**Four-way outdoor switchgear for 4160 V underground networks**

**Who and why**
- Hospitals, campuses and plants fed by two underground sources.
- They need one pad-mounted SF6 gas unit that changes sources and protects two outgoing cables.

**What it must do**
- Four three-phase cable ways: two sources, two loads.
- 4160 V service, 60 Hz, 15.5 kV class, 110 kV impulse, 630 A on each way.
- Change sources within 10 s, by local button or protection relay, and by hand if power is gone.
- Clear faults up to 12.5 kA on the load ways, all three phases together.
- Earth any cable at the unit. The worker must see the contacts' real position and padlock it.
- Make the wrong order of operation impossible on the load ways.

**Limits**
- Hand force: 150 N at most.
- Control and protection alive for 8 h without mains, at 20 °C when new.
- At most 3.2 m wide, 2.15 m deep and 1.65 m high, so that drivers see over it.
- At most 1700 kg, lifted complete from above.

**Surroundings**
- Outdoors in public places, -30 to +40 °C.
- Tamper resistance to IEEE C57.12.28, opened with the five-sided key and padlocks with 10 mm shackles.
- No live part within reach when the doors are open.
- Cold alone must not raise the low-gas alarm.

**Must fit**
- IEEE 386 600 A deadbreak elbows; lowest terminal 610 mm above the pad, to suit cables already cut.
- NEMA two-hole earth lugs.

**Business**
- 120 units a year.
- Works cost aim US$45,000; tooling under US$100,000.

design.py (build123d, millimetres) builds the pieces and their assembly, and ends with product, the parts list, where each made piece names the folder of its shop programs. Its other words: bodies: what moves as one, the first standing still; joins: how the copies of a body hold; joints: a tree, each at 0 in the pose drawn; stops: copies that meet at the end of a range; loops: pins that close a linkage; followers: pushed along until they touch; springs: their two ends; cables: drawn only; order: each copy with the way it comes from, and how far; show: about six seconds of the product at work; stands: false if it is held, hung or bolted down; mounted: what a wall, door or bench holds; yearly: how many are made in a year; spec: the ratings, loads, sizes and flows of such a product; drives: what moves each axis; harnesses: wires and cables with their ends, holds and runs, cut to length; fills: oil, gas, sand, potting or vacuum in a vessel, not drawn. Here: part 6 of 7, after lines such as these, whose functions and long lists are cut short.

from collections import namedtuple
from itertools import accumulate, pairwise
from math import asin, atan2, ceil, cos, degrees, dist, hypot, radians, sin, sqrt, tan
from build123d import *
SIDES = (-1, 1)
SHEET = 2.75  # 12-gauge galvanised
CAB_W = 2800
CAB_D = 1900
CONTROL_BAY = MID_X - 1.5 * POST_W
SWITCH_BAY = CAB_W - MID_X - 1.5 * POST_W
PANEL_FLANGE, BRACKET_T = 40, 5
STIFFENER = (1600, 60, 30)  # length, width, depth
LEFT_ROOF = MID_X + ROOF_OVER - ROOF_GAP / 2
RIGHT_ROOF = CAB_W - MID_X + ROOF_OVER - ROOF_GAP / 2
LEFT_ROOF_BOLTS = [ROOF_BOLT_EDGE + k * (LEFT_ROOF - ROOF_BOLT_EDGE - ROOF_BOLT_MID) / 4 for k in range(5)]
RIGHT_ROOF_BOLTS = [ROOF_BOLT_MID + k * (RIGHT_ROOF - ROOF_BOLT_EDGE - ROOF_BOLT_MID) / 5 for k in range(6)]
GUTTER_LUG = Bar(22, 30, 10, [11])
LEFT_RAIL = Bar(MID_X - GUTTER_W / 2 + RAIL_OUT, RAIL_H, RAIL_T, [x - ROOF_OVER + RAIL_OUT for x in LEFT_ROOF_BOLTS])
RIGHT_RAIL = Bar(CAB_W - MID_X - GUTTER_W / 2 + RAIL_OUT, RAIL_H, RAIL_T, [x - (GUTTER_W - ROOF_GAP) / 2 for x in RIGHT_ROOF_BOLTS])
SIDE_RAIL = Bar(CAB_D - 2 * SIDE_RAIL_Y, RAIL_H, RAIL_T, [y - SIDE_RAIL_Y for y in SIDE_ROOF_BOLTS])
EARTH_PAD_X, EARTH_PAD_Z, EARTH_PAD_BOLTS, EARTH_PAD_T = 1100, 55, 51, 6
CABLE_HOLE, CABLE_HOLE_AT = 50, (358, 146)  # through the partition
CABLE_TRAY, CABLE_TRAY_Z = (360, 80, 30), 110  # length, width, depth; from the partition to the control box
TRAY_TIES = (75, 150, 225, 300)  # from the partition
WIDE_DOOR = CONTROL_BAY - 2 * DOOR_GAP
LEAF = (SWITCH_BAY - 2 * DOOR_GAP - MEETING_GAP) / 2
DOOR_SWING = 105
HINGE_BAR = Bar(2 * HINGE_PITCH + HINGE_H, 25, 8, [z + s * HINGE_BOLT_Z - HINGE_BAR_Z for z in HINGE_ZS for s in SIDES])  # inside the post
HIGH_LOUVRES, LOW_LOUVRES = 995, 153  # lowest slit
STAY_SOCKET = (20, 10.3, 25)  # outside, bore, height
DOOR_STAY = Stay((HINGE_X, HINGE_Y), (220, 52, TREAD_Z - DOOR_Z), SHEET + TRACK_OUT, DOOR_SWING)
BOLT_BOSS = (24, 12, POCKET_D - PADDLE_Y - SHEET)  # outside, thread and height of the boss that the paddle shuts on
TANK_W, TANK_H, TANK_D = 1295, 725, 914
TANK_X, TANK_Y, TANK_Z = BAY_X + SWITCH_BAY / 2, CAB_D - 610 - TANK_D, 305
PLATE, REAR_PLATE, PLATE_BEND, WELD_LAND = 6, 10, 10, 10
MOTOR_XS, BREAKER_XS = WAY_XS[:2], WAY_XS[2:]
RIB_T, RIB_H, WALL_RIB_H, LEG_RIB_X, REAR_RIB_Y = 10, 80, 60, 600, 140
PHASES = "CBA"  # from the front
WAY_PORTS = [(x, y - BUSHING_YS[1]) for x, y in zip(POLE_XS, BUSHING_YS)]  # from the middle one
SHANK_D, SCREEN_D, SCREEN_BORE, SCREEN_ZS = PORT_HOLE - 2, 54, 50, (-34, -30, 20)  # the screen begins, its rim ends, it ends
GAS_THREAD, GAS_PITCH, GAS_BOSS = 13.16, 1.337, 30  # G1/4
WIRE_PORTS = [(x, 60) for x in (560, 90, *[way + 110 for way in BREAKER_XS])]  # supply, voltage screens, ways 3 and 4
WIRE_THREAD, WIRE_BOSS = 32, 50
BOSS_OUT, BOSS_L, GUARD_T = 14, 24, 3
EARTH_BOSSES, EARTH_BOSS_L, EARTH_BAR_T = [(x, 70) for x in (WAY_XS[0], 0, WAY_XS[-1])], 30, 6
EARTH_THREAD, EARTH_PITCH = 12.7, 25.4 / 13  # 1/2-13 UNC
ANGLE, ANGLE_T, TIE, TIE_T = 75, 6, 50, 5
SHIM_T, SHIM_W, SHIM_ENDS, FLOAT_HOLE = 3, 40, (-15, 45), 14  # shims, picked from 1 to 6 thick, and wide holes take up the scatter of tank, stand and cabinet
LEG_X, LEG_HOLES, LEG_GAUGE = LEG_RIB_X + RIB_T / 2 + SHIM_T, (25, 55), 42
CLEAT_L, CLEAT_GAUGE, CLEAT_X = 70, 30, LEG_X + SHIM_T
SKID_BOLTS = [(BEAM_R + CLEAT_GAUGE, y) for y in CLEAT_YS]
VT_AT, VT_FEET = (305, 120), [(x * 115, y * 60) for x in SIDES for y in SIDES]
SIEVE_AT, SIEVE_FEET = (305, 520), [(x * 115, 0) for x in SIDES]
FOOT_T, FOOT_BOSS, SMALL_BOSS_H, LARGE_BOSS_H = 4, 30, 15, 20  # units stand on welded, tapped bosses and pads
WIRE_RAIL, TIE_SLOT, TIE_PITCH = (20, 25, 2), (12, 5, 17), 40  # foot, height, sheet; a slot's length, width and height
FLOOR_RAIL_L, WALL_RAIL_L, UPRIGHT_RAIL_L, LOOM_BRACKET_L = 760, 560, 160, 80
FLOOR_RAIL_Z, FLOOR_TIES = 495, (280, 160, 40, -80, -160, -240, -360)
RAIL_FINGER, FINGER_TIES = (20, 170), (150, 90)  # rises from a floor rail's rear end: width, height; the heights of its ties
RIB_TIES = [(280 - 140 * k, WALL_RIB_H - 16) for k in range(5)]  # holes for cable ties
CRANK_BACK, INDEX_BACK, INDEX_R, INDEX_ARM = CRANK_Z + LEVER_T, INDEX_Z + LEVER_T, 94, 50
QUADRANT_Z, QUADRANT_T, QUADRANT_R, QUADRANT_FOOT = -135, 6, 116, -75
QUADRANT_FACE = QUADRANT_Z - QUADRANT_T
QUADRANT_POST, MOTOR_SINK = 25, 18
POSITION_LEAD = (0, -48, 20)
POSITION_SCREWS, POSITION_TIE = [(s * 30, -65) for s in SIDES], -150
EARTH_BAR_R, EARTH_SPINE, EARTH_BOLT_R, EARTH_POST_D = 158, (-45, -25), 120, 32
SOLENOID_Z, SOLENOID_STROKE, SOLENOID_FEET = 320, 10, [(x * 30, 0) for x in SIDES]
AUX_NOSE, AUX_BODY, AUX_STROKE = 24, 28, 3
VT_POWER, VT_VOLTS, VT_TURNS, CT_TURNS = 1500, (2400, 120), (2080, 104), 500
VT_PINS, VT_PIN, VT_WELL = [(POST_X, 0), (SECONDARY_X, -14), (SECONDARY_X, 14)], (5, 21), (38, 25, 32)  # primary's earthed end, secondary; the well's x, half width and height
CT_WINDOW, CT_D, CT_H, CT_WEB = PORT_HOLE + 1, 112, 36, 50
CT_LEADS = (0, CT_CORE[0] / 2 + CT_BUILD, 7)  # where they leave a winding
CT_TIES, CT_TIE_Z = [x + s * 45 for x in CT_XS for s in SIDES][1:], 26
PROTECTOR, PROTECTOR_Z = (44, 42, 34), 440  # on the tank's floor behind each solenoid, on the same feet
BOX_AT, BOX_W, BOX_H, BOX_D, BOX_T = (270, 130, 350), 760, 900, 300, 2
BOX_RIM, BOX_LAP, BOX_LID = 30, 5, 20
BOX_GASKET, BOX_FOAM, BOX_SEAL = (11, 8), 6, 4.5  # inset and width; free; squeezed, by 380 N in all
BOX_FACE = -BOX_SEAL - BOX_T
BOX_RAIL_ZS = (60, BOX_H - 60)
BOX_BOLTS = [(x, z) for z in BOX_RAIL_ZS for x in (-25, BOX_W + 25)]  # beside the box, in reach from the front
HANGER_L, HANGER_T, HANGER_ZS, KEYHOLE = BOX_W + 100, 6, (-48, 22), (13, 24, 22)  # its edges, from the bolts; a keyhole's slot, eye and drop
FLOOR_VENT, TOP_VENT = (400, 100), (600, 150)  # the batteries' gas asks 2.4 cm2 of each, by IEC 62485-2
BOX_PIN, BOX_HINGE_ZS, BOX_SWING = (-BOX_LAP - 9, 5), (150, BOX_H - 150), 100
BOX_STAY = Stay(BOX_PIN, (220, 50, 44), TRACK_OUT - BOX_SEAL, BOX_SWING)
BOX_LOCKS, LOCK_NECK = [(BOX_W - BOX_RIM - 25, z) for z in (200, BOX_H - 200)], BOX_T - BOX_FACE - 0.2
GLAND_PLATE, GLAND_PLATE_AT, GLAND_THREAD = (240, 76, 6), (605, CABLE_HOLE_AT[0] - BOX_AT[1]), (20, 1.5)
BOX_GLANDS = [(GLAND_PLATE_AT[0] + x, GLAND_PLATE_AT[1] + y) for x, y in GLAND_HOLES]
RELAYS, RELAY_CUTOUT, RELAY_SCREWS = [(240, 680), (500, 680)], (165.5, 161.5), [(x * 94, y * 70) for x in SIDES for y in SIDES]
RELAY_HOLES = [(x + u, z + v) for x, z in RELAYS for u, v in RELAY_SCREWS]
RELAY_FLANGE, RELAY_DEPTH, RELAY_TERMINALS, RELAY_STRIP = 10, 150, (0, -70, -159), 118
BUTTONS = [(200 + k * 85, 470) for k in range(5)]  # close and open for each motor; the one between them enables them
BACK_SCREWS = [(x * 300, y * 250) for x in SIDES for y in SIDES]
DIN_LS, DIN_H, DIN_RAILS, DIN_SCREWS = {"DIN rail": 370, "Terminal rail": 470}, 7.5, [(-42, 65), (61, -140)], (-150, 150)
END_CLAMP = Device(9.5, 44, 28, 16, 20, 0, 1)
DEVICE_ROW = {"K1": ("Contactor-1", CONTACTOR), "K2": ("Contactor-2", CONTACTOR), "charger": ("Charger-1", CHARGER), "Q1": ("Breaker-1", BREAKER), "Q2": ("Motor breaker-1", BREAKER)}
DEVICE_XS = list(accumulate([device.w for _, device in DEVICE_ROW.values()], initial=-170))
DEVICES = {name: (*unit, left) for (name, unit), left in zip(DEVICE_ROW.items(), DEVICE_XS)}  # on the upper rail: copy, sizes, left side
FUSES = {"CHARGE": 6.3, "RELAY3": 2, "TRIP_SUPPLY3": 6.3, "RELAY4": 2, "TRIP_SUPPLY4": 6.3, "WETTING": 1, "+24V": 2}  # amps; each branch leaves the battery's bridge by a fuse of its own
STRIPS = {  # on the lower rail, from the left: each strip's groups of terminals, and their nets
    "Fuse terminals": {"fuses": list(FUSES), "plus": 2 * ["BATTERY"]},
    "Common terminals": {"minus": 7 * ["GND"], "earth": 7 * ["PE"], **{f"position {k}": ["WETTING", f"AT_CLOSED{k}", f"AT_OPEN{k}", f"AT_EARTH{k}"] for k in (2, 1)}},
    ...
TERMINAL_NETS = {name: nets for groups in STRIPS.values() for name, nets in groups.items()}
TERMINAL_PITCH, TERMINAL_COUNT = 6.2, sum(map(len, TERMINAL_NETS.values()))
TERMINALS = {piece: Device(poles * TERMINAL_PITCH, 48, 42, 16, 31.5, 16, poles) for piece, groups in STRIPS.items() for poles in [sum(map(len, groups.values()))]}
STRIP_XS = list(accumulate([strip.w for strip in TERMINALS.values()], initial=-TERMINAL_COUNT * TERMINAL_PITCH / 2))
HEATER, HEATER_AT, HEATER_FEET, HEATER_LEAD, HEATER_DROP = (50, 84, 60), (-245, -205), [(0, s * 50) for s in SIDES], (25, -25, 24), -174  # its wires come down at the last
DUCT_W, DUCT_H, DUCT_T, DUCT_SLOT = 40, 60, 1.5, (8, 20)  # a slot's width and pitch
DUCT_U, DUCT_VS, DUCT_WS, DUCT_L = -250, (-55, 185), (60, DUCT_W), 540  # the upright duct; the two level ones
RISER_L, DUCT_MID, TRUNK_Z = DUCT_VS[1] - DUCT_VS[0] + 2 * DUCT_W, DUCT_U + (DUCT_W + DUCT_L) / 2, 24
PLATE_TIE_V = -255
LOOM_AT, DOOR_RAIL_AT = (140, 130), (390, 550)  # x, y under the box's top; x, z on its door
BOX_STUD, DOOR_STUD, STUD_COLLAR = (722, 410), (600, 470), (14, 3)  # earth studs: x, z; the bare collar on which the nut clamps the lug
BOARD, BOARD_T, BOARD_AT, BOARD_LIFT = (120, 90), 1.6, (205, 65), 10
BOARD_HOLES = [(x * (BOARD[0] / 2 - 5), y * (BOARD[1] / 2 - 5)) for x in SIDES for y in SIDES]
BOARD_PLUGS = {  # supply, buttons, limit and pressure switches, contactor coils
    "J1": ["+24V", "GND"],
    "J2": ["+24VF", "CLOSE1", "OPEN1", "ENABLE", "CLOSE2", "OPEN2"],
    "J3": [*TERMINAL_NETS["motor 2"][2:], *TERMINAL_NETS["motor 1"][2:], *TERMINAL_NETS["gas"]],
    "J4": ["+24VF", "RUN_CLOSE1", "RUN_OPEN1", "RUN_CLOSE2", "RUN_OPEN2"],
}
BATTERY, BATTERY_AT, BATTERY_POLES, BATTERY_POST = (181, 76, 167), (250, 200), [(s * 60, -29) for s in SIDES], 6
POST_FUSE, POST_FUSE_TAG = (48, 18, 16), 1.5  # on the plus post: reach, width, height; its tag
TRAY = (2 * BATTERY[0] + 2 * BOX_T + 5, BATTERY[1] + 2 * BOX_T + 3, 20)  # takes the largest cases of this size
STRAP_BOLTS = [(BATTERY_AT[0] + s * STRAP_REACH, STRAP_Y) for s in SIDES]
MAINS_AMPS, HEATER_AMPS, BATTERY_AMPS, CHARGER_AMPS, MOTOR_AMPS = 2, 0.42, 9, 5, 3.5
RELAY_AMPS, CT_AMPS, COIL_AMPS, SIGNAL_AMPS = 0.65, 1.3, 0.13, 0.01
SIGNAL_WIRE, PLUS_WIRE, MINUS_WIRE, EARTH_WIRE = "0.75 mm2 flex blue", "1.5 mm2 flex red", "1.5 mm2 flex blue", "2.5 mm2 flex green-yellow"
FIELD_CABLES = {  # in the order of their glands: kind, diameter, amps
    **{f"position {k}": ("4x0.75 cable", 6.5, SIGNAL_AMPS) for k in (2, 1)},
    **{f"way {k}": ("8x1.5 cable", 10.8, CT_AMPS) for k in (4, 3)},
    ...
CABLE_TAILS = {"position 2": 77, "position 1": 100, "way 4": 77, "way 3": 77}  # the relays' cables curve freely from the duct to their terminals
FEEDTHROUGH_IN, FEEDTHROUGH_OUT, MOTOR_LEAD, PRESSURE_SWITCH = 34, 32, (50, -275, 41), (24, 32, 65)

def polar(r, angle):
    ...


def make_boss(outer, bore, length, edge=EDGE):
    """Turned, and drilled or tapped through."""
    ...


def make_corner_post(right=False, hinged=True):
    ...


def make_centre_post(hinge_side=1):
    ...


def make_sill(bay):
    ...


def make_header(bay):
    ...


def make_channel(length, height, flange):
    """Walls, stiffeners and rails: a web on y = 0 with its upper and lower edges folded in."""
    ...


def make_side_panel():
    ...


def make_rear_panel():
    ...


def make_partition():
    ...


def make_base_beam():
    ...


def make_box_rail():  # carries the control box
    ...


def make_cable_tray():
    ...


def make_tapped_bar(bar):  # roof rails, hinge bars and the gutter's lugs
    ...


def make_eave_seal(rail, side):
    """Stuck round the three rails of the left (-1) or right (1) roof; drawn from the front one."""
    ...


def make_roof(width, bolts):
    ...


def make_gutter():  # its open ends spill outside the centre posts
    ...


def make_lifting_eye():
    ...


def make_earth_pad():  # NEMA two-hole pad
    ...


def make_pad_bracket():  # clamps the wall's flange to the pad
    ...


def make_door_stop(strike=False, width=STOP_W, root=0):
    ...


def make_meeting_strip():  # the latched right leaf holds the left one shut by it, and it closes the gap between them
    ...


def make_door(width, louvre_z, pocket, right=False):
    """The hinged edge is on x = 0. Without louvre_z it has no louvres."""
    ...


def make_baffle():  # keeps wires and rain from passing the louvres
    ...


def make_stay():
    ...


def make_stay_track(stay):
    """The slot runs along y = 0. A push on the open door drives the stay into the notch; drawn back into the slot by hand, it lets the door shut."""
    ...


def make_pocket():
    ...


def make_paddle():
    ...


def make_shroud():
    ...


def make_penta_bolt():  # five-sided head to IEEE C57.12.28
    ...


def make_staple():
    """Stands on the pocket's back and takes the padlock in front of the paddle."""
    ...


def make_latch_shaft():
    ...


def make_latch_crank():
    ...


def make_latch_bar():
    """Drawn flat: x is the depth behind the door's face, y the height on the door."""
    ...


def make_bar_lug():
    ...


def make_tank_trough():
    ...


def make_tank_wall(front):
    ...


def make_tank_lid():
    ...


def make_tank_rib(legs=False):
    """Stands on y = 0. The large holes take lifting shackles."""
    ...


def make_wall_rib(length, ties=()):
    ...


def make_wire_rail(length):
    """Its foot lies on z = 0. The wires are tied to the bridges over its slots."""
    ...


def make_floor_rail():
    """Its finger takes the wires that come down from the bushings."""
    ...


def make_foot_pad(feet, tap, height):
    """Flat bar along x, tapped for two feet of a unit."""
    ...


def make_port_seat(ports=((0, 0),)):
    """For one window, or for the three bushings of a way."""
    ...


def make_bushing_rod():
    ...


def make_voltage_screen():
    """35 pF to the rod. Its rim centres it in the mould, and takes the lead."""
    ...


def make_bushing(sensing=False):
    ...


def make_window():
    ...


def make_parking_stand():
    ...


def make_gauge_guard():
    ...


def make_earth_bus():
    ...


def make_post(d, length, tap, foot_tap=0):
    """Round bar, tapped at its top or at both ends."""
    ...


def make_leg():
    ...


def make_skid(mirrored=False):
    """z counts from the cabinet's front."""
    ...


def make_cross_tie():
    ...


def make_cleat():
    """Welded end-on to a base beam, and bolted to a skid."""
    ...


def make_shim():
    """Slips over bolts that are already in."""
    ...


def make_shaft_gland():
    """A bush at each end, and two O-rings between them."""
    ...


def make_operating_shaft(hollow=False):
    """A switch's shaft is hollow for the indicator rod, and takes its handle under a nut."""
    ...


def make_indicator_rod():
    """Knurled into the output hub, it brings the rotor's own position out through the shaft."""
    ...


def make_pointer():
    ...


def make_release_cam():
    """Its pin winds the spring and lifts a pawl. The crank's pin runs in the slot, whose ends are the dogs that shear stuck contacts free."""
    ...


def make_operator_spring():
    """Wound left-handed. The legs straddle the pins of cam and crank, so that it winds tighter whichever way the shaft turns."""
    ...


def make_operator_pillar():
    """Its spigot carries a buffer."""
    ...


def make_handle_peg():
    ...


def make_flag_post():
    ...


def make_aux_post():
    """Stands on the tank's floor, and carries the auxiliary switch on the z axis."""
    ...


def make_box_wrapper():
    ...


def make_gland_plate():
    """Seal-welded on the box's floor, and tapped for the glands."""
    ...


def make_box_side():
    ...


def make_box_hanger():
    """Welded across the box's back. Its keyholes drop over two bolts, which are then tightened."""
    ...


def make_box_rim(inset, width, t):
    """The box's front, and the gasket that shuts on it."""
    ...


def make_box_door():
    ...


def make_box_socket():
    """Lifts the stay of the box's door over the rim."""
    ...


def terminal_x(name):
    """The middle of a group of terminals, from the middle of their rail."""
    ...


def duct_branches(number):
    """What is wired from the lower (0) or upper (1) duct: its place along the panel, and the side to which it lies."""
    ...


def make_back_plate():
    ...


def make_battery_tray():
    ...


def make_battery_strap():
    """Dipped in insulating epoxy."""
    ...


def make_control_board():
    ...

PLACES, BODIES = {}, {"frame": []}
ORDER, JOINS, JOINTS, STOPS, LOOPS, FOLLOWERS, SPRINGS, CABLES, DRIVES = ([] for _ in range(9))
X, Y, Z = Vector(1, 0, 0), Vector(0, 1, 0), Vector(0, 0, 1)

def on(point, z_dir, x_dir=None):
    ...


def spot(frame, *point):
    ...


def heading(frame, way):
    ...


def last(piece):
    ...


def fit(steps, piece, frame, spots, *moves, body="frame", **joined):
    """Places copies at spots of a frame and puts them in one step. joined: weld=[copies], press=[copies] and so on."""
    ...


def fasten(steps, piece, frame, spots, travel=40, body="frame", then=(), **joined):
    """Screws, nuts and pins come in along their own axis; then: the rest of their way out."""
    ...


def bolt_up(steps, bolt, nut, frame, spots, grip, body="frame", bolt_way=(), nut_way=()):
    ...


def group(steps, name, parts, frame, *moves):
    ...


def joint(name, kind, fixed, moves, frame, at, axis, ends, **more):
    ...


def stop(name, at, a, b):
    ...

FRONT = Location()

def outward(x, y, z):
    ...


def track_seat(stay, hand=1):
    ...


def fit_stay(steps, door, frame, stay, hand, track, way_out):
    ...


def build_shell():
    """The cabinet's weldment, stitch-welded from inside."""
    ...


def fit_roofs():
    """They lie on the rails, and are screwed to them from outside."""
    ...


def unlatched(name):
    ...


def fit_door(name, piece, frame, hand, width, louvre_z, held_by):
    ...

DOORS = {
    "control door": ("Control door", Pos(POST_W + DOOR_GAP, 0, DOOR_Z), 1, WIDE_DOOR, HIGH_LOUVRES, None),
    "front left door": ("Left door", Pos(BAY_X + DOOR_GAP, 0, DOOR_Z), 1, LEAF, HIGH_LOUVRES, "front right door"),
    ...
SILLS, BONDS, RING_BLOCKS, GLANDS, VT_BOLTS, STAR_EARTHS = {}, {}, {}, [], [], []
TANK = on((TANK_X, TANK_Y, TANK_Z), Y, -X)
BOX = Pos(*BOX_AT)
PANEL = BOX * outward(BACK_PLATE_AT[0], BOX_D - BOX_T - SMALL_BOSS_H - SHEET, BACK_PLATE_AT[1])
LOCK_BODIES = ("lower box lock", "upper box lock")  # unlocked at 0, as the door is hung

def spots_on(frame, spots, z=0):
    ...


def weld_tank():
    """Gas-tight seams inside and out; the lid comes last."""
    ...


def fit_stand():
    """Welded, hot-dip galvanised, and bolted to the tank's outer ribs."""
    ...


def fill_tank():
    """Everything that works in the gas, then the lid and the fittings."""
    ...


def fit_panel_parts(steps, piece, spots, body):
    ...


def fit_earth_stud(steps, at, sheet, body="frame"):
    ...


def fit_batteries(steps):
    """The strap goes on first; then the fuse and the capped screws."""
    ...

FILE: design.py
def fit_control_box():
    s, door = [], "box door"
    wrapper = fit(s, "Box wrapper", BOX, [Pos()], -Y * 100)
    sides = [fit(s, "Box side", BOX, [Pos(x)], X * side * 50, weld=wrapper)[0] for x, side in ((0, -1), (BOX_W - BOX_T, 1))]
    rim = fit(s, "Box rim", BOX, [Pos()], -Y * 50, weld=wrapper + sides)
    fit(s, "Box hanger", BOX, [Pos(0, BOX_D, z) for z in BOX_RAIL_ZS], Y * 50, weld=wrapper + sides)
    fasten(s, "Weld bolt M8x30", BOX, [on((x, y, 0), -Z, X) for x, y in STRAP_BOLTS], weld=wrapper)
    fit(s, "Battery tray", BOX, [Pos(BATTERY_AT[0] - TRAY[0] / 2, BATTERY_AT[1] - TRAY[1] / 2, BOX_T)], Z * 40, -Y * 400, weld=wrapper)
    fit(s, "Gland plate", BOX, [Pos(*GLAND_PLATE_AT, BOX_T)], Z * 40, -Y * 400, weld=wrapper)
    fasten(s, "Loom bracket", BOX, [on((*LOOM_AT, BOX_H - BOX_T), -Z, Y)], weld=wrapper)
    fit(s, "Box stay socket", BOX, [Pos(*BOX_STAY.pivot[:2], BOX_T)], Z * 40, -Y * 200, weld=wrapper)
    fasten(s, "Foot boss M6", PANEL, spots_on(Pos(), BACK_SCREWS, -SHEET - SMALL_BOSS_H), weld=wrapper)
    fit_earth_stud(s, outward(BOX_STUD[0], BOX_D - BOX_T, BOX_STUD[1]), wrapper)
    plate = fasten(s, "Back plate", PANEL, [Pos()], 400)
    fasten(s, "Cap screw M6x16", PANEL, spots_on(Pos(), BACK_SCREWS))
    fasten(s, "Board standoff", PANEL, spots_on(Pos(*BOARD_AT), BOARD_HOLES, -SHEET), press=plate)
    for name, (x, y), row, edges in zip(DIN_LS, DIN_RAILS, ([copy[:-2] for copy, _ in DEVICE_ROW.values()], STRIPS), (DEVICE_XS, STRIP_XS)):
        rail = fasten(s, name, PANEL, [Pos(x, y)], 400)
        fasten(s, "Cap screw M5x10", PANEL, [Pos(x + u, y, 1) for u in DIN_SCREWS])
        for piece, u in zip(row, edges):
            fasten(s, piece, PANEL, [Pos(x + u, y, DIN_H)], 400, snap=rail)
        for side, u in zip(SIDES, (edges[0] - END_CLAMP.w, edges[-1])):  # slid on from the rail's ends, and screwed tight
            fit(s, "End clamp", PANEL, [Pos(x + u, y, DIN_H)], X * side * (DIN_LS[name] / 2 - abs(u) + 12), Z * 400, clamp=rail)
    fasten(s, "Control board", PANEL, [Pos(*BOARD_AT, BOARD_LIFT - SHEET)], 400)
    fasten(s, "Cap screw M3x6", PANEL, spots_on(Pos(*BOARD_AT), BOARD_HOLES, BOARD_LIFT - SHEET + BOARD_T))
    fasten(s, "Heater", PANEL, [Pos(*HEATER_AT)], 400)
    fasten(s, "Cap screw M5x10", PANEL, spots_on(Pos(*HEATER_AT), HEATER_FEET, FOOT_T), 70)
    for piece, v in zip(("Lower duct", "Upper duct"), DUCT_VS):
        fasten(s, piece, PANEL, [Pos(DUCT_MID, v)], 400, glue=plate)
    fasten(s, "Upright duct", PANEL, [Location((DUCT_U, sum(DUCT_VS) / 2), 90)], 400, glue=plate)
    fit_batteries(s)
    bolt_up(s, "Vent", "Vent nut", BOX, [on((*FLOOR_VENT, 0), -Z, X)], BOX_T, nut_way=[Z * 40])
    bolt_up(s, "Vent", "Vent nut", BOX, [Pos(*TOP_VENT, BOX_H)], BOX_T, nut_way=[-Z * 40])
    for (_, d, _), (x, y) in zip(FIELD_CABLES.values(), BOX_GLANDS):
        GLANDS.extend(fasten(s, f"Cable gland {ceil(d)}", BOX, [on((x, y, 0), -Z, X)]))
    p, knuckles = [], [Pos(*BOX_PIN, z) for z in BOX_HINGE_ZS]
    fit(s, "Box hinge pin", BOX, knuckles, -X * 40, weld=sides[:1])
    lid = fit(p, "Box door", BOX, [Pos(0, BOX_FACE, 0)], -Y * 50, body=door)
    fit(p, "Box hinge barrel", BOX, knuckles, -X * 40, body=door, weld=lid)
    track = fit(p, "Box stay track", BOX, [track_seat(BOX_STAY)], Y * 60, body=door, weld=lid)
    gasket = fit(p, "Box gasket", BOX, [Pos(0, -BOX_SEAL, 0)], Y * 50, body=door, glue=lid)
    fasten(p, "Wall wire rail", BOX, [on((DOOR_RAIL_AT[0], BOX_FACE + BOX_T, DOOR_RAIL_AT[1]), Y, -X)], body=door, weld=lid)
    fit_earth_stud(p, on((DOOR_STUD[0], BOX_FACE + BOX_T, DOOR_STUD[1]), Y, -X), lid, door)
    fit_panel_parts(p, "Push button", [outward(x, BOX_FACE, z) for x, z in BUTTONS], door)
    locks = [outward(x, BOX_FACE, z) for x, z in BOX_LOCKS]
    fit_panel_parts(p, "Lock housing", locks, door)
    for name, at in zip(LOCK_BODIES, locks):
        fit(p, "Lock tongue", BOX, [at * Rot(0, 0, -90)], Y * 60, body=name)
    fasten(p, "Protection relay", BOX, [outward(x, BOX_FACE, z) for x, z in RELAYS], 200, door)
    fasten(p, "Cap screw M5x10", BOX, [on((x, BOX_FACE + BOX_T, z), Y) for x, z in RELAY_HOLES], 200, door)
    group(s, door, p, BOX, Z * 35, -Y * 200)
    s[-1]["turn"] = {"at": spot(BOX, *BOX_PIN, 0), "axis": [0, 0, -1], "angle": 90}  # it lifts off when open
    fit_stay(s, door, BOX, BOX_STAY, 1, track[0], -200)
    s[-1]["aside"] = {copy: heading(BOX, -Y * BOX_W) for step in p for copy in step["put"]}  # the door stands open
    fasten(ORDER, "Bolt M10x20", BOX, [outward(x, BOX_D, z) for x, z in BOX_BOLTS])
    group(ORDER, "control box", s, BOX, Z * KEYHOLE[2], -Y * 20, Z * 1300)
    joint(door, "hinge", "frame", door, BOX, (*BOX_PIN, BOX_H / 2), -Z, [0, BOX_SWING], after={**unlatched("control door"), "control door": DOOR_SWING}, holds_by="hand")
    for k, (name, (x, z)) in enumerate(zip(LOCK_BODIES, BOX_LOCKS), 1):
        joint(name, "hinge", door, name, BOX, (x, BOX_FACE, z), -Y, [0, 90], holds_by=[f"Lock housing-{k}", f"Lock tongue-{k}"])
    stop(door, 0, gasket[0], rim[0])


def join_cabinet():
    """The shell is lowered over the tank, and its cleats are shimmed and bolted to the skids."""
    group(ORDER, "cabinet shell", build_shell(), FRONT, Z * 150, -Y * 100, Z * 1300)
    for side in SIDES:
        fit(ORDER, "Shim", FRONT, [on((TANK_X + side * LEG_X, y, z), X * side, -Y * end) for end, (z, y) in zip(SIDES, SKID_BOLTS)], Z * 170)
        bolt_up(ORDER, "Bolt M10x30", "Nut M10", FRONT, [on((TANK_X + side * (CLEAT_X + TIE_T), y, z), X * side) for z, y in SKID_BOLTS], TIE_T + SHIM_T + ANGLE_T, bolt_way=[Z * 170], nut_way=[Z * 170])
    fit(ORDER, "Earth pad", FRONT, [Pos(EARTH_PAD_X, SHEET, EARTH_PAD_Z)], Y * 22, Z * 30, Y * 60, Z * 200)
    bolt_up(ORDER, "Carriage bolt M10", "Nut M10", FRONT, [outward(EARTH_PAD_X + s * EARTH_PAD_BOLTS / 2, 0, EARTH_PAD_Z) for s in SIDES], SHEET + EARTH_PAD_T, nut_way=[Y * 50, -X * 120, Z * 200])
    for x, along in ((PANEL_FLANGE, -Y), (CAB_W - PANEL_FLANGE, Y)):
        fit(ORDER, "Pad bracket", FRONT, [on((x, y, 0), Z, along) for y in (250, CAB_D - 250)], Z.cross(along) * 35)


# Each spring operator: its joint, and the steps of 60 degrees that it makes
OPERATORS = [*[(f"switch {way}", 2) for way in (1, 2, 3, 4)], *[(f"interrupter {way}", 1) for way in (3, 4)]]
INTERLOCKED = {f"switch {way}": f"interrupter {way}" for way in (3, 4)}  # these switches are barred until their interrupter is open

weld_tank()
fit_stand()
fill_tank()
join_cabinet()
fit_control_box()
for door_name, door_data in DOORS.items():
    fit_door(door_name, *door_data)
fit_roofs()


# ---------------------------------------------------------------- wiring
HARNESSES = []


def frame_of(copy):
    piece, number = copy.rsplit("-", 1)
    return PLACES[piece][int(number) - 1]


class Harness:
    """Ends and ties are given in the coordinates of the copy that they are on. A run names them in turn, with the free lengths between."""

    def __init__(self, name, after):
        self.ends, self.holds, self.runs, self.wires, self.cables = {}, {}, [], [], []
        HARNESSES.append({"name": name, "after": after, **vars(self)})

    def end(self, name, copy, by, at, out, row=X, **more):
        frame = frame_of(copy)
        self.ends[name] = {"on": copy, "by": by, "at": spot(frame, *at), "out": heading(frame, out), "row": heading(frame, row), **more}

    def solder_cups(self, port):
        cups = {str(k + 1): spot(frame_of(port), *polar(8, 45 * k), -FEEDTHROUGH_IN) for k in range(8)}
        self.end("port", port, "solder", (0, 0, -FEEDTHROUGH_IN), -Z, pins=cups)

    def rail_end(self, name, copy, device, side, x=0):
        """At the upper (1) or lower (-1) terminals of a device on a DIN rail."""
        self.end(name, copy, "ferrule", (device.w / 2 + x, side * device.h / 2, device.entry), Y * side, pitch=device.w / device.poles)

    def terminals(self, name, side, shift=0):
        """At a group of terminals, or so many poles off its middle."""
        piece, left = next((piece, left) for piece, left in zip(STRIPS, STRIP_XS) if name in STRIPS[piece])
        self.rail_end(name, f"{piece}-1", TERMINALS[piece], side, terminal_x(name) + shift * TERMINAL_PITCH - left - TERMINALS[piece].w / 2)

    def hold(self, name, frame, at, along, **how):
        self.holds[name] = {**how, "at": spot(frame, *at), "along": heading(frame, Vector(along))}

    def tie(self, name, copy, at, along):
        self.hold(name, frame_of(copy), at, along, tie=copy)

    def rail_tie(self, name, rail, x, bundle):
        self.tie(name, rail, (x, -bundle / 2, WIRE_RAIL[1] - 3), X)

    def along_rail(self, name, rail, ties, first=1):
        """Numbered ties (x, bundle), and the straight runs between them."""
        for k, (x, bundle) in enumerate(ties, first):
            self.rail_tie(f"{name} {k}", rail, x, bundle)
        self.straight(name, [x for x, _ in ties], first)

    def along_floor(self, rail, bundles):
        """Down the rail's finger, and forward along the rail to the feedthrough; where a bundle is 0, the wires have left the rail."""
        for k, z in enumerate(FINGER_TIES, 1):
            self.tie(f"finger {k}", rail, ((FLOOR_RAIL_L - RAIL_FINGER[0]) / 2 - 6, -bundles[0] / 2, z), Z)
        self.straight("finger", FINGER_TIES)
        ties, gap = list(zip(FLOOR_TIES, bundles)), [*bundles, 0].index(0)
        self.along_rail("floor", rail, ties[:gap])
        self.along_rail("floor", rail, ties[gap + 1:], gap + 2)
        self.run(f"finger {len(FINGER_TIES)}", 122, "floor 1")
        self.run(f"floor {len(FLOOR_TIES)}", 125, "port")

    def along_rib(self, name, rib, bundles):
        """Down the lowest ties of a rib on the tank's front."""
        places = [x for x, _ in RIB_TIES[-len(bundles):]]
        for k, (x, bundle) in enumerate(zip(places, bundles), 1):
            self.tie(f"{name} {k}", rib, (x, 0, WALL_RIB_H + bundle / 2), X)
        self.straight(name, places)

    def straight(self, name, places, first=1):
        for k, (a, b) in enumerate(pairwise(places), first):
            self.run(f"{name} {k}", round(abs(b - a)) + 0.5, f"{name} {k + 1}")

    def plate_tie(self, name, bundle):
        """On the bridge under a group of terminals."""
        pitch = 2 * TERMINAL_PITCH
        self.tie(f"{name} tie", "Back plate-1", (DIN_RAILS[1][0] + pitch * round(terminal_x(name) / pitch), PLATE_TIE_V, bundle / 2), Y)

    def run(self, *via, **how):
        self.runs.append({"via": list(via), **how})

    def dress(self, start, frame, points, end, **how):
        """Bent by hand along the points, and cut to suit."""
        self.run(start, 0, *[spot(frame, *at) for at in points], end, dressed=True, **how)

    def wire(self, net, size, amps, *pins):
        """From pin to pin."""
        self.wires += [[net, a, b, size, amps] for a, b in pairwise(pins)]

    def cable(self, kind, d, start, end, nets, amps, first_pins=(1, 1)):
        cores = [[net, str(first_pins[0] + k), str(first_pins[1] + k), "green-yellow" if net == "PE" else "black", amps] for k, net in enumerate(nets)]
        self.cables.append({"kind": kind, "d": d, "from": start, "to": end, "cores": cores})


def wire_transformer():
    h = Harness("Secondary leads", last("Feedthrough"))
    h.solder_cups("Feedthrough-1")
    for k, name in enumerate(("X2", "X1", "H2"), 1):
        h.end(name, f"Solder pin-{k}", "solder", (VT_PIN[0] / 2, 0, 3), X, Y)
    for name, foot_bolt in zip(("primary earth", "secondary earth"), VT_BOLTS[2:]):
        h.end(name, foot_bolt, "ring M10", (0, 0, 0), X, Z)
    h.hold("fork", TANK, (WIRE_PORTS[0][0] - 65, WIRE_PORTS[0][1], VT_AT[1]), X)
    for name, length in (("H2", 132), ("X2", 150), ("X1", 150), ("primary earth", 105), ("secondary earth", 105), ("port", 130)):
        h.run(name, length, "fork")
    h.wire("PE", "2.5 mm2 PTFE green-yellow", VT_POWER / VT_VOLTS[0], "H2.1", "primary earth.1")
    h.wire("N>PE", "2.5 mm2 PTFE green-yellow", 0, "X2.1", "secondary earth.1")
    h.wire("PE", "2.5 mm2 PTFE green-yellow", 0, "port.3", "secondary earth.1")
    h.wire("N", "2.5 mm2 PTFE white", MAINS_AMPS, "X2.1", "port.2")
    h.wire("L", "2.5 mm2 PTFE black", MAINS_AMPS, "X1.1", "port.1")


def wire_screens():
    h = Harness("Screen leads", last("Feedthrough"))
    h.solder_cups("Feedthrough-2")
    h.along_rail("wall", "Wall wire rail-1", [(220, 3), (100, 3), (20, 5.5), (-100, 6), (-140, 6)])
    h.along_floor("Floor wire rail-1", [7.5] * len(FLOOR_TIES))
    for way, lowest in ((1, ("wall 1", 85)), (2, ("wall 4", 95))):
        h.along_rail(f"way {way}", f"Upright wire rail-{way}", [(-60, 3), (60, 5)])
        for k, (phase, (tie, length)) in enumerate(zip(PHASES, (lowest, (f"way {way} 2", 125), (f"way {way} 1", 132))), 3 * way - 2):
            net = f"V{phase}{way}"
            h.end(net, f"Voltage screen-{k}", "solder", (0, -SHANK_D / 2, sum(SCREEN_ZS[:2]) / 2), -Y)
            h.run(net, length, tie)
            h.cable("coax RG316", 2.5, net, "port", [net], 0.001, (1, TERMINAL_NETS["screens"].index(net) + 1))
    h.end("braids", "Floor wire rail-1", "splice", (FLOOR_TIES[-1] + 50, -10, WIRE_RAIL[1] - 3), -X, Z, along=heading(frame_of("Floor wire rail-1"), X))  # a solder sleeve on the coaxes' braids
    h.run("braids", 55, f"floor {len(FLOOR_TIES)}")
    for way in (1, 2):
        h.wire("VN", "0.75 mm2 PTFE white", 0.001, "braids.1", f"port.{4 * way}")
    h.run("way 1 2", 132, "wall 3")
    h.run("way 2 2", 140, "finger 1")
    h.run("wall 5", 106, "finger 1")


def wire_interrupter(way):
    """Current transformers, joined in star, clamped and earthed before they leave the tank; the solenoid, whose current the auxiliary switch breaks as the bottles open; and that switch's second contact."""
    h, nets, number = Harness(f"Way {way} leads", last("Feedthrough")), TERMINAL_NETS[f"way {way}"], way - len(MOTOR_XS)
    h.solder_cups(f"Feedthrough-{way}")
    casting, windings = RING_BLOCKS[way]
    for k, (x, bundle) in enumerate(zip(CT_TIES, (4.2, 4.2, 5, 5, 5.6)), 1):
        h.tie(f"block {k}", casting, (x, (CT_D + bundle) / 2, CT_TIE_Z), X)
    h.straight("block", CT_TIES)
    for k, phase in enumerate("ABC"):
        h.end(phase, windings[k], "lead", CT_LEADS, Y, Z)
        h.run(phase, 55, f"block {2 * k + 1}")
        h.wire(nets[k], "1.5 mm2 PTFE black", CT_AMPS, f"{phase}.1", f"protector.{k + 1}", f"port.{k + 1}")
    h.end("protector", f"CT protector-{number}", "ferrule", (PROTECTOR[0] / 2, 0, 26), X, Y, pitch=8)
    h.end("star earth", STAR_EARTHS[number - 1], "ring M6", (0, 0, 0), Y, Z)
    h.wire(nets[3], "1.5 mm2 PTFE white", CT_AMPS, "A.2", "B.2", "C.2", "protector.4", "port.4")
    h.wire(f"{nets[3]}>PE", "1.5 mm2 PTFE green-yellow", 0, "port.4", "star earth.1")
    h.along_floor(f"Floor wire rail-{number + 1}", (6, 6, 6, 0, 6, 7, 7.5))
    h.run("floor 3", 140, "protector", 145, "floor 5")
    h.run("star earth", 140, "floor 5")
    h.run(f"block {len(CT_TIES)}", 85, "finger 1")
    h.end("solenoid", f"Trip solenoid case-{number}", "lead", (20, 0, 30), X, Y)
    h.end("aux", f"Aux switch case-{number}", "lead", (0, -6, 5 - AUX_BODY), -Y)
    h.run("solenoid", 135, "floor 6")
    h.run("aux", 150, "floor 7")
    for net, *pins in ((nets[4], "port.5", "solenoid.1"), (f"TRIP_COIL{way}", "solenoid.2", "aux.3"), (nets[5], "aux.4", "port.6")):
        h.wire(net, "1.5 mm2 PTFE red", 0, *pins)
    for k in (1, 2):
        h.wire(nets[5 + k], "0.75 mm2 PTFE blue", SIGNAL_AMPS, f"aux.{k}", f"port.{6 + k}")


def wire_field():
    """Nine cables: from the tank down to the stand's cross tie, through the partition, along the tray, and up through the glands to the terminals."""
    h, down = Harness("Field cables", "@control box"), heading(FRONT, -Z)
    for k, name in enumerate(("supply", "screens", "way 3", "way 4"), 1):
        h.end(f"{name} unit", f"Feedthrough-{k}", "M23 8", (0, 0, FEEDTHROUGH_OUT), Z, exit=down, keyed=f"insert in position {k}")
    for k in (1, 2):
        h.end(f"motor {k} unit", f"Gear motor case-{k}", "lead", MOTOR_LEAD, -Y)
        h.end(f"position {k} unit", f"Position switch case-{k}", "lead", POSITION_LEAD, -Y)
        h.tie(f"bracket {k}", f"Position bracket-{k}", (0, POSITION_TIE, QUADRANT_FACE - GUARD_T - FIELD_CABLES[f"position {k}"][1] / 2), Y)
    h.end("gas unit", "Pressure switch-1", "lead", (0, 0, PRESSURE_SWITCH[2]), Z)
    h.along_rib("left rib", "Front rib-3", (7, 7, 7, 13, 19))
    h.along_rib("middle rib", "Front rib-2", (6.5, 6.5))
    h.run("gas unit", 160, "left rib 1")
    for k, rib_tie, motor_lead in ((1, "left rib 4", 295), (2, "middle rib 1", 190)):
        h.run(f"position {k} unit", 130, f"bracket {k}", 255, rib_tie)
        h.run(f"motor {k} unit", motor_lead, "left rib 5")
    shelf = {-220: 11, -75: 11, 70: 22, 200: 22, 320: 22, 450: 29, 590: 29}  # the bundle at each tie
    for k, (x, bundle) in enumerate(shelf.items(), 1):
        h.tie(f"shelf {k}", "Cross tie-1", (TIE / 2 - 1, TIE_T + bundle / 2, x), Z)
    for name, k, length in (("way 4 unit", 1, 300), ("way 3 unit", 3, 290), ("middle rib 2", 3, 290), ("screens unit", 4, 290), ("supply unit", 8, 295)):
        h.run(name, length, f"shelf {k}")
    h.run("left rib 5", 330, "shelf 6", cover="ties")
    h.hold("shelf 8", FRONT, (TANK_X - 690, *CABLE_HOLE_AT), X)
    h.straight("shelf", list(shelf))
    for k, (x, bundle) in enumerate(zip(TRAY_TIES, (31, 31, 26, 17)), 1):
        h.tie(f"tray {k}", "Cable tray-1", (x, SHEET + bundle / 2, CABLE_TRAY[1] / 2), X)
    h.straight("tray", TRAY_TIES)
    h.run("shelf 7", 101, "shelf 8", 169, "tray 1", cover="ties")
    in_box = (325, 320, 320, 300, 300, 290, 295, 290, 295)
    for k, ((name, (kind, d, amps)), gland) in enumerate(zip(FIELD_CABLES.items(), GLANDS)):  # three cables rise from each tie
        h.hold(f"{name} gland", frame_of(gland), (0, 0, 8), Z, by=gland)
        h.plate_tie(name, d)
        h.terminals(name, -1)
        h.run(f"tray {len(TRAY_TIES) - k // 3}", (315, 300, 285)[k % 3], f"{name} gland", in_box[k], f"{name} tie", 92, name)
        h.cable(kind, d, f"{name} unit", name, TERMINAL_NETS[name], amps)


def wire_batteries():
    minus, plus = ((*at, BATTERY[2] + BATTERY_POST) for at in BATTERY_POLES)
    h = Harness("Battery link", last("Terminal screw"))
    h.end("plus", "Battery-1", "ring M5", plus, X, Z)
    h.end("minus", "Battery-2", "ring M5", minus, -X, Z)
    h.run("plus", 41, "minus")
    h.wire("+12V", "4 mm2 flex black", BATTERY_AMPS, "plus.1", "minus.1")

    h = Harness("Battery leads", last("Terminal screw"))
    h.terminals("plus", -1, 0.5)
    h.terminals("minus", -1, -3)
    h.plate_tie("plus", 8.5)
    h.end("fuse", "Battery fuse-1", "ferrule", (-POST_FUSE[0], 0, POST_FUSE[2] / 2), -X, Y)
    h.end("post", "Battery-1", "ring M5", minus, X, Z)
    for name, length in (("plus", 92), ("minus", 92), ("fuse", 195), ("post", 255)):
        h.run("plus tie", length, name)
    h.wire("GND", "4 mm2 flex black", BATTERY_AMPS, "minus.1", "post.1")
    h.wire("BATTERY", "4 mm2 flex red", BATTERY_AMPS, "plus.1", "fuse.1")


def lay_in_duct(h, number, duct, fork_us):
    """The trunk comes down the upright duct and runs to the right; each branch parts from it at the last fork before its gap."""
    v, forks = DUCT_VS[number], {u: f"{duct[:-2].lower()} {k}" for k, u in enumerate(fork_us, 1)}
    for u, name in forks.items():
        h.hold(name, PANEL, (u, v, TRUNK_Z), X)
    h.dress("corner", PANEL, [(DUCT_U, v, TRUNK_Z)], forks[fork_us[0]], **({} if number else {"in": "Upright duct-1"}))
    for a, b in pairwise(forks):
        h.run(forks[a], b - a, forks[b], **{"in": duct})
    for end, (u, side) in duct_branches(number).items():
        fork = forks[max(at for at in forks if at < u - 25)]
        if end in CABLE_TAILS:
            h.run(fork, CABLE_TAILS[end], end)
        elif end == "heater":
            h.dress(fork, PANEL, [(u, v, TRUNK_Z), (u, HEATER_AT[1] + HEATER_LEAD[1], TRUNK_Z)], end)
        else:
            h.dress(fork, PANEL, [(u, v, TRUNK_Z), *([] if end in TERMINAL_NETS else [(u, v + side * DUCT_W, TRUNK_Z)])], end)


def wire_panel():
    """The back plate, and the loom to the door."""
    h = Harness("Panel", "@box door")
    for name in TERMINAL_NETS:
        h.terminals(name, 1)
    for name, (copy, device, _) in DEVICES.items():
        h.rail_end(f"{name} foot", copy, device, -1)
        h.rail_end(f"{name} top", copy, device, 1)
    h.ends.update({plug: {"board": "Control board-1", "ref": plug} for plug in BOARD_PLUGS})
    h.end("heater", "Heater-1", "ferrule", HEATER_LEAD, X, Y, pitch=8)
    for k, name in enumerate(("box earth", "door earth"), 1):
        h.end(name, f"Stud M6x16-{k}", "ring M6", (0, 0, STUD_COLLAR[1]), Y, Z)
    h.hold("corner", PANEL, (DUCT_U, DUCT_VS[1] + DUCT_W, TRUNK_Z), Y)
    lay_in_duct(h, 0, "Lower duct-1", (-200, -135, -45, 20, 70, 120, 195))
    lay_in_duct(h, 1, "Upper duct-1", (-200, -45, 145))
    h.rail_tie("top", "Loom bracket-1", -20, 25)
    h.along_rail("door", "Wall wire rail-2", [(260, 25), (220, 20), (140, 19), (60, 19), (-20, 19), (-100, 8), (-180, 7.5)])
    h.run("corner", 205, "top", 505, "door 1", cover="spiral")
    h.run("door 7", 90, "door earth")
    for k, net in enumerate(BOARD_PLUGS["J2"][1:], 1):
        h.end(f"button {k}", f"Push button-{k}", "ferrule", (0, 11, -28), Y, pitch=8)
        h.run(f"door {k + 1}", 90, f"button {k}")
        h.wire(net, SIGNAL_WIRE, SIGNAL_AMPS, f"J2.{k + 1}", f"button {k}.2")
    h.wire("+24VF", SIGNAL_WIRE, SIGNAL_AMPS, "J2.1", *[f"button {k}.1" for k in range(1, 6)])
    for k, tie, length in ((1, "door 1", 220), (2, "door 5", 205)):
        h.end(f"relay {k}", f"Protection relay-{k}", "ferrule", RELAY_TERMINALS, -Y, pitch=5.08)
        h.run(tie, length, f"relay {k}", cover="spiral")
    wire_supplies(h)
    wire_motors(h)
    wire_relays(h)


def fused(net):
    return f"fuses.{list(FUSES).index(net) + 1}"


def wire_supplies(h):
    """Q1 feeds charger and heater. The batteries float on the bridge under the fuses, and so carry the peaks. Two wires in a terminal share a twin ferrule."""
    for pin, (net, colour) in enumerate((("L", "black"), ("N", "white")), 1):
        h.wire(net, f"2.5 mm2 flex {colour}", MAINS_AMPS, f"supply.{pin}", f"Q1 foot.{pin}")
        for load, amps in (("charger top", MAINS_AMPS), ("heater", HEATER_AMPS)):
            h.wire(f"{net}_SWITCHED", f"1.5 mm2 flex {colour}", amps, f"Q1 top.{pin}", f"{load}.{pin}")
    for pins in (("box earth.1", "supply.3", "earth.7"), ("earth.1", "charger top.3"), ("earth.2", "door earth.1", "relay 2.15", "relay 1.15")):
        h.wire("PE", EARTH_WIRE, 0, *pins)
    for pins in (("screens.4", "earth.5"), ("screens.8", "earth.6")):  # the screens' common is earthed only here
        h.wire("VN>PE", EARTH_WIRE, 0, *pins)
    for net, amps, end, minus in (("CHARGE", CHARGER_AMPS, "charger foot", 1), ("+24V", 2 * COIL_AMPS, "J1", 2)):
        h.wire(net, PLUS_WIRE, amps, fused(net), f"{end}.1")
        h.wire("GND", MINUS_WIRE, amps, f"minus.{minus}", f"{end}.2")


def wire_motors(h):
    """Each motor has a pole of Q2. Each coil is fed through a limit switch that opens at the end of its travel, so a broken wire stops the motor too."""
    for k in (1, 2):
        nets = TERMINAL_NETS[f"motor {k}"]
        h.wire("BATTERY", "4 mm2 flex red", MOTOR_AMPS, f"plus.{k}", f"Q2 foot.{k}")
        h.wire(f"MOTOR{k}", PLUS_WIRE, MOTOR_AMPS, f"Q2 top.{k}", f"K{k} top.1")
        h.wire("GND", MINUS_WIRE, MOTOR_AMPS, f"minus.{2 + k}", f"K{k} top.2")
        for pin in (1, 2):
            h.wire(nets[pin - 1], "1.5 mm2 flex black", MOTOR_AMPS, f"K{k} foot.{pin}", f"motor {k}.{pin}")
            h.wire(nets[pin + 2], SIGNAL_WIRE, COIL_AMPS, f"motor {k}.{pin + 3}", f"K{k} foot.{pin + 2}")
            h.wire(BOARD_PLUGS["J4"][2 * k + pin - 2], SIGNAL_WIRE, COIL_AMPS, f"J4.{2 * k + pin - 1}", f"K{k} top.{pin + 2}")
    sensed = [*[f"motor {k}.{pin}" for k in (2, 1) for pin in (3, 4, 5)], "gas.1", "gas.2"]
    for pin, (net, terminal) in enumerate(zip(BOARD_PLUGS["J3"], sensed), 1):
        h.wire(net, SIGNAL_WIRE, COIL_AMPS if net == "+24VF" else SIGNAL_AMPS, f"J3.{pin}", terminal)


def wire_relays(h):
    """Pins: 1 to 4 currents, 5 and 6 trip contact, 7 gas, 8 interrupter closed, 9 to 12 voltages, 13 to 15 supply and earth, 17 to 19 switch position.
    From 16, output contacts lead to 20 close, 21 open and 22 enable, beside the buttons: by these the relays change the source."""
    for k, way, close_button in ((1, 3, 1), (2, 4, 4)):
        relay, nets = f"relay {k}", TERMINAL_NETS[f"way {way}"]
        h.cable("4x1.5 flex cable", 7.2, f"way {way}", relay, nets[:4], CT_AMPS)
        h.cable("3x0.75 flex cable", 5.7, f"position {k}", relay, TERMINAL_NETS[f"position {k}"][1:], SIGNAL_AMPS, (2, 17))
        h.cable("4x0.25 screened cable", 5.3, "screens", relay, TERMINAL_NETS["screens"][4 * k - 4 : 4 * k], 0.001, (4 * k - 3, 9))
        h.wire(f"RELAY{way}", PLUS_WIRE, RELAY_AMPS, fused(f"RELAY{way}"), f"{relay}.13")
        h.wire(f"TRIP_SUPPLY{way}", PLUS_WIRE, 0, fused(f"TRIP_SUPPLY{way}"), f"{relay}.6")
        h.wire(nets[4], PLUS_WIRE, 0, f"{relay}.5", f"way {way}.5")
        h.wire(nets[5], MINUS_WIRE, 0, f"way {way}.6", f"minus.{5 + k}")
        h.wire(nets[7], SIGNAL_WIRE, SIGNAL_AMPS, f"way {way}.8", f"{relay}.8")
        for pin, net in enumerate((f"CLOSE{k}", f"OPEN{k}")):
            h.wire(net, SIGNAL_WIRE, SIGNAL_AMPS, f"{relay}.{20 + pin}", f"button {close_button + pin}.2")
    h.wire("GND", MINUS_WIRE, 2 * RELAY_AMPS, "minus.5", "relay 1.14", "relay 2.14")
    h.wire("WETTING", SIGNAL_WIRE, 4 * SIGNAL_AMPS, fused("WETTING"), "position 2.1", "position 1.1", "way 4.7", "way 3.7")
    for net, source, pin in (("GAS_OK", "gas.2", 7), ("+24VF", "J4.1", 16), ("ENABLE", "button 3.2", 22)):
        h.wire(net, SIGNAL_WIRE, SIGNAL_AMPS, source, f"relay 1.{pin}", f"relay 2.{pin}")


def bond_door(name):
    """An earth strap from the top hinge's nut to the header."""
    (nut, screw), (_, frame, hand, *_) = BONDS[name], DOORS[name]
    h = Harness(f"Earth strap, {name}", screw)
    h.end("door", nut, "ring M8", (0, 0, 0), X * hand, Z)
    h.end("header", screw, "ring M6", (0, 0, 0), Y, Z)
    h.run("door", 220, "header")
    h.wire("PE", "6 mm2 flex green-yellow", 0, "door.1", "header.1")


wire_transformer()
wire_screens()
for tapped_way in (3, 4):
    wire_interrupter(tapped_way)
wire_batteries()
wire_panel()
wire_field()
for door_name in DOORS:
    bond_door(door_name)


def copies(piece, shape):
    return [at * shape for at in PLACES[piece]]


if __name__ == "__main__":
    assembly = Compound(children=[
        *copies("Left corner post", make_corner_post()),  # Left corner post
        *copies("Right corner post", make_corner_post(right=True)),  # Right corner post
        *copies("Plain corner post", make_corner_post(right=True, hinged=False)),  # Plain corner post
        *copies("Front centre post", make_centre_post()),  # Front centre post
        *copies("Rear centre post", make_centre_post(-1)),  # Rear centre post
        *copies("Control sill", make_sill(CONTROL_BAY)),  # Control sill
        *copies("Switch sill", make_sill(SWITCH_BAY)),  # Switch sill
        *copies("Control header", make_header(CONTROL_BAY)),  # Control header
        *copies("Switch header", make_header(SWITCH_BAY)),  # Switch header
        *copies("Side panel", make_side_panel()),  # Side panel
        *copies("Rear panel", make_rear_panel()),  # Rear panel
        *copies("Partition", make_partition()),  # Partition
        *copies("Stiffener", make_channel(*STIFFENER)),  # Stiffener
        *copies("Base beam", make_base_beam()),  # Base beam
        *copies("Hinge bar", make_tapped_bar(HINGE_BAR)),  # Hinge bar
        *copies("Left roof rail", make_tapped_bar(LEFT_RAIL)),  # Left roof rail
        *copies("Right roof rail", make_tapped_bar(RIGHT_RAIL)),  # Right roof rail
        *copies("Side roof rail", make_tapped_bar(SIDE_RAIL)),  # Side roof rail
        *copies("Left eave seal", make_eave_seal(LEFT_RAIL, -1)),  # Left eave seal
        *copies("Right eave seal", make_eave_seal(RIGHT_RAIL, 1)),  # Right eave seal
        *copies("Left roof", make_roof(LEFT_ROOF, LEFT_ROOF_BOLTS)),  # Left roof
        *copies("Right roof", make_roof(RIGHT_ROOF, RIGHT_ROOF_BOLTS)),  # Right roof
        *copies("Gutter", make_gutter()),  # Gutter
        *copies("Gutter lug", make_tapped_bar(GUTTER_LUG)),  # Gutter lug

        *copies("Lifting eye", make_lifting_eye()),  # Lifting eye
        *copies("Stop strip", make_door_stop()),  # Stop strip
        *copies("Strike strip", make_door_stop(strike=True)),  # Strike strip
        *copies("Meeting strip", make_meeting_strip()),  # Meeting strip
        *copies("Door stay", make_stay()),  # Door stay
        *copies("Stay socket", make_boss(*STAY_SOCKET)),  # Stay socket
        *copies("Box rail", make_box_rail()),  # Box rail
        *copies("Cable tray", make_cable_tray()),  # Cable tray
        *copies("Wall wire rail", make_wire_rail(WALL_RAIL_L)),  # Wall wire rail
        *copies("Cleat", make_cleat()),  # Cleat
        *copies("Foot boss M6", make_boss(FOOT_BOSS, 6, SMALL_BOSS_H)),  # Foot boss M6
        *copies("Foot boss M10", make_boss(FOOT_BOSS, 10, LARGE_BOSS_H)),  # Foot boss M10
        *copies("Box wrapper", make_box_wrapper()),  # Box wrapper
        *copies("Gland plate", make_gland_plate()),  # Gland plate
        *copies("Box side", make_box_side()),  # Box side
        *copies("Box hanger", make_box_hanger()),  # Box hanger
        *copies("Box rim", make_box_rim(0, BOX_RIM, BOX_T)),  # Box rim
        *copies("Box door", make_box_door()),  # Box door
        *copies("Box gasket", make_box_rim(*BOX_GASKET, BOX_FOAM)),  # Box gasket
        *copies("Box stay track", make_stay_track(BOX_STAY)),  # Box stay track
        *copies("Box stay socket", make_box_socket()),  # Box stay socket
        *copies("Back plate", make_back_plate()),  # Back plate
        *copies("Battery tray", make_battery_tray()),  # Battery tray
        *copies("Battery strap", make_battery_strap()),  # Battery strap
        *copies("Loom bracket", make_wire_rail(LOOM_BRACKET_L)),  # Loom bracket
        *copies("Control board", make_control_board()),  # Control board
        *copies("Earth pad", make_earth_pad()),  # Earth pad
        *copies("Pad bracket", make_pad_bracket()),  # Pad bracket
        *copies("Control door", make_door(WIDE_DOOR, HIGH_LOUVRES, pocket=True)),  # Control door
        *copies("Left door", make_door(LEAF, HIGH_LOUVRES, pocket=False)),  # Left door
        *copies("Right door", make_door(LEAF, LOW_LOUVRES, pocket=True, right=True)),  # Right door
        *copies("Louvre baffle", make_baffle()),  # Louvre baffle
        *copies("Stay track", make_stay_track(DOOR_STAY)),  # Stay track
        *copies("Handle pocket", make_pocket()),  # Handle pocket
        *copies("Paddle", make_paddle()),  # Paddle
        *copies("Bolt shroud", make_shroud()),  # Bolt shroud
        *copies("Bolt boss", make_boss(*BOLT_BOSS)),  # Bolt boss
        *copies("Penta bolt", make_penta_bolt()),  # Penta bolt
        *copies("Padlock staple", make_staple()),  # Padlock staple
        *copies("Latch shaft", make_latch_shaft()),  # Latch shaft
        *copies("Latch crank", make_latch_crank()),  # Latch crank
        *copies("Latch bar", make_latch_bar()),  # Latch bar
        *copies("Bar lug", make_bar_lug()),  # Bar lug
        *copies("Tank trough", make_tank_trough()),  # Tank trough
        *copies("Tank front", make_tank_wall(front=True)),  # Tank front
        *copies("Tank rear", make_tank_wall(front=False)),  # Tank rear
        *copies("Tank lid", make_tank_lid()),  # Tank lid
        *copies("Tank rib", make_tank_rib()),  # Tank rib
        *copies("Leg rib", make_tank_rib(legs=True)),  # Leg rib
        *copies("Front rib", make_wall_rib(TANK_H, RIB_TIES)),  # Front rib
        *copies("Rear rib", make_wall_rib(TANK_W)),  # Rear rib
        *copies("Shaft gland", make_shaft_gland()),  # Shaft gland
        *copies("Gas boss", make_boss(GAS_BOSS, GAS_THREAD, BOSS_L)),  # Gas boss
        *copies("Wire boss", make_boss(WIRE_BOSS, WIRE_THREAD, BOSS_L)),  # Wire boss
        *copies("Earth boss", make_boss(FOOT_BOSS, EARTH_THREAD, EARTH_BOSS_L)),  # Earth boss
        *copies("Operator pillar", make_operator_pillar()),  # Operator pillar
        *copies("Earth post", make_post(EARTH_POST_D, INDEX_BACK - PLATE, 12)),  # Earth post
        *copies("Quadrant post", make_post(QUADRANT_POST, -QUADRANT_Z, 10)),  # Quadrant post
        *copies("Flag post", make_flag_post()),  # Flag post
        *copies("Aux post", make_aux_post()),  # Aux post
        *copies("Gauge guard", make_gauge_guard()),  # Gauge guard
        *copies("Handle peg", make_handle_peg()),  # Handle peg
        *copies("Parking stand", make_parking_stand()),  # Parking stand
        *copies("Earth bus", make_earth_bus()),  # Earth bus
        *copies("Port seat", make_port_seat()),  # Port seat
        *copies("Bushing plate", make_port_seat(WAY_PORTS)),  # Bushing plate
        *copies("Transformer pad", make_foot_pad(VT_FEET[:2], 10, LARGE_BOSS_H)),  # Transformer pad
        *copies("Solenoid pad", make_foot_pad(SOLENOID_FEET, 6, SMALL_BOSS_H)),  # Solenoid pad
        *copies("Sieve pad", make_foot_pad(SIEVE_FEET, 6, SMALL_BOSS_H)),  # Sieve pad
        *copies("Floor wire rail", make_floor_rail()),  # Floor wire rail
        *copies("Upright wire rail", make_wire_rail(UPRIGHT_RAIL_L)),  # Upright wire rail
        *copies("Bushing rod", make_bushing_rod()),  # Bushing rod
        *copies("Voltage screen", make_voltage_screen()),  # Voltage screen
        *copies("Bushing", make_bushing()),  # Bushing
        *copies("Sensing bushing", make_bushing(sensing=True)),  # Sensing bushing
        *copies("Window", make_window()),  # Window
        *copies("Leg", make_leg()),  # Leg
        *copies("Right skid", make_skid()),  # Right skid
        *copies("Left skid", make_skid(mirrored=True)),  # Left skid
        *copies("Cross tie", make_cross_tie()),  # Cross tie
        *copies("Shim", make_shim()),  # Shim
        *copies("Operating shaft", make_operating_shaft()),  # Operating shaft
        *copies("Switch shaft", make_operating_shaft(hollow=True)),  # Switch shaft
        *copies("Indicator rod", make_indicator_rod()),  # Indicator rod
        *copies("Pointer", make_pointer()),  # Pointer
        *copies("Release cam", make_release_cam()),  # Release cam
        *copies("Operator spring", make_operator_spring()),  # Operator spring
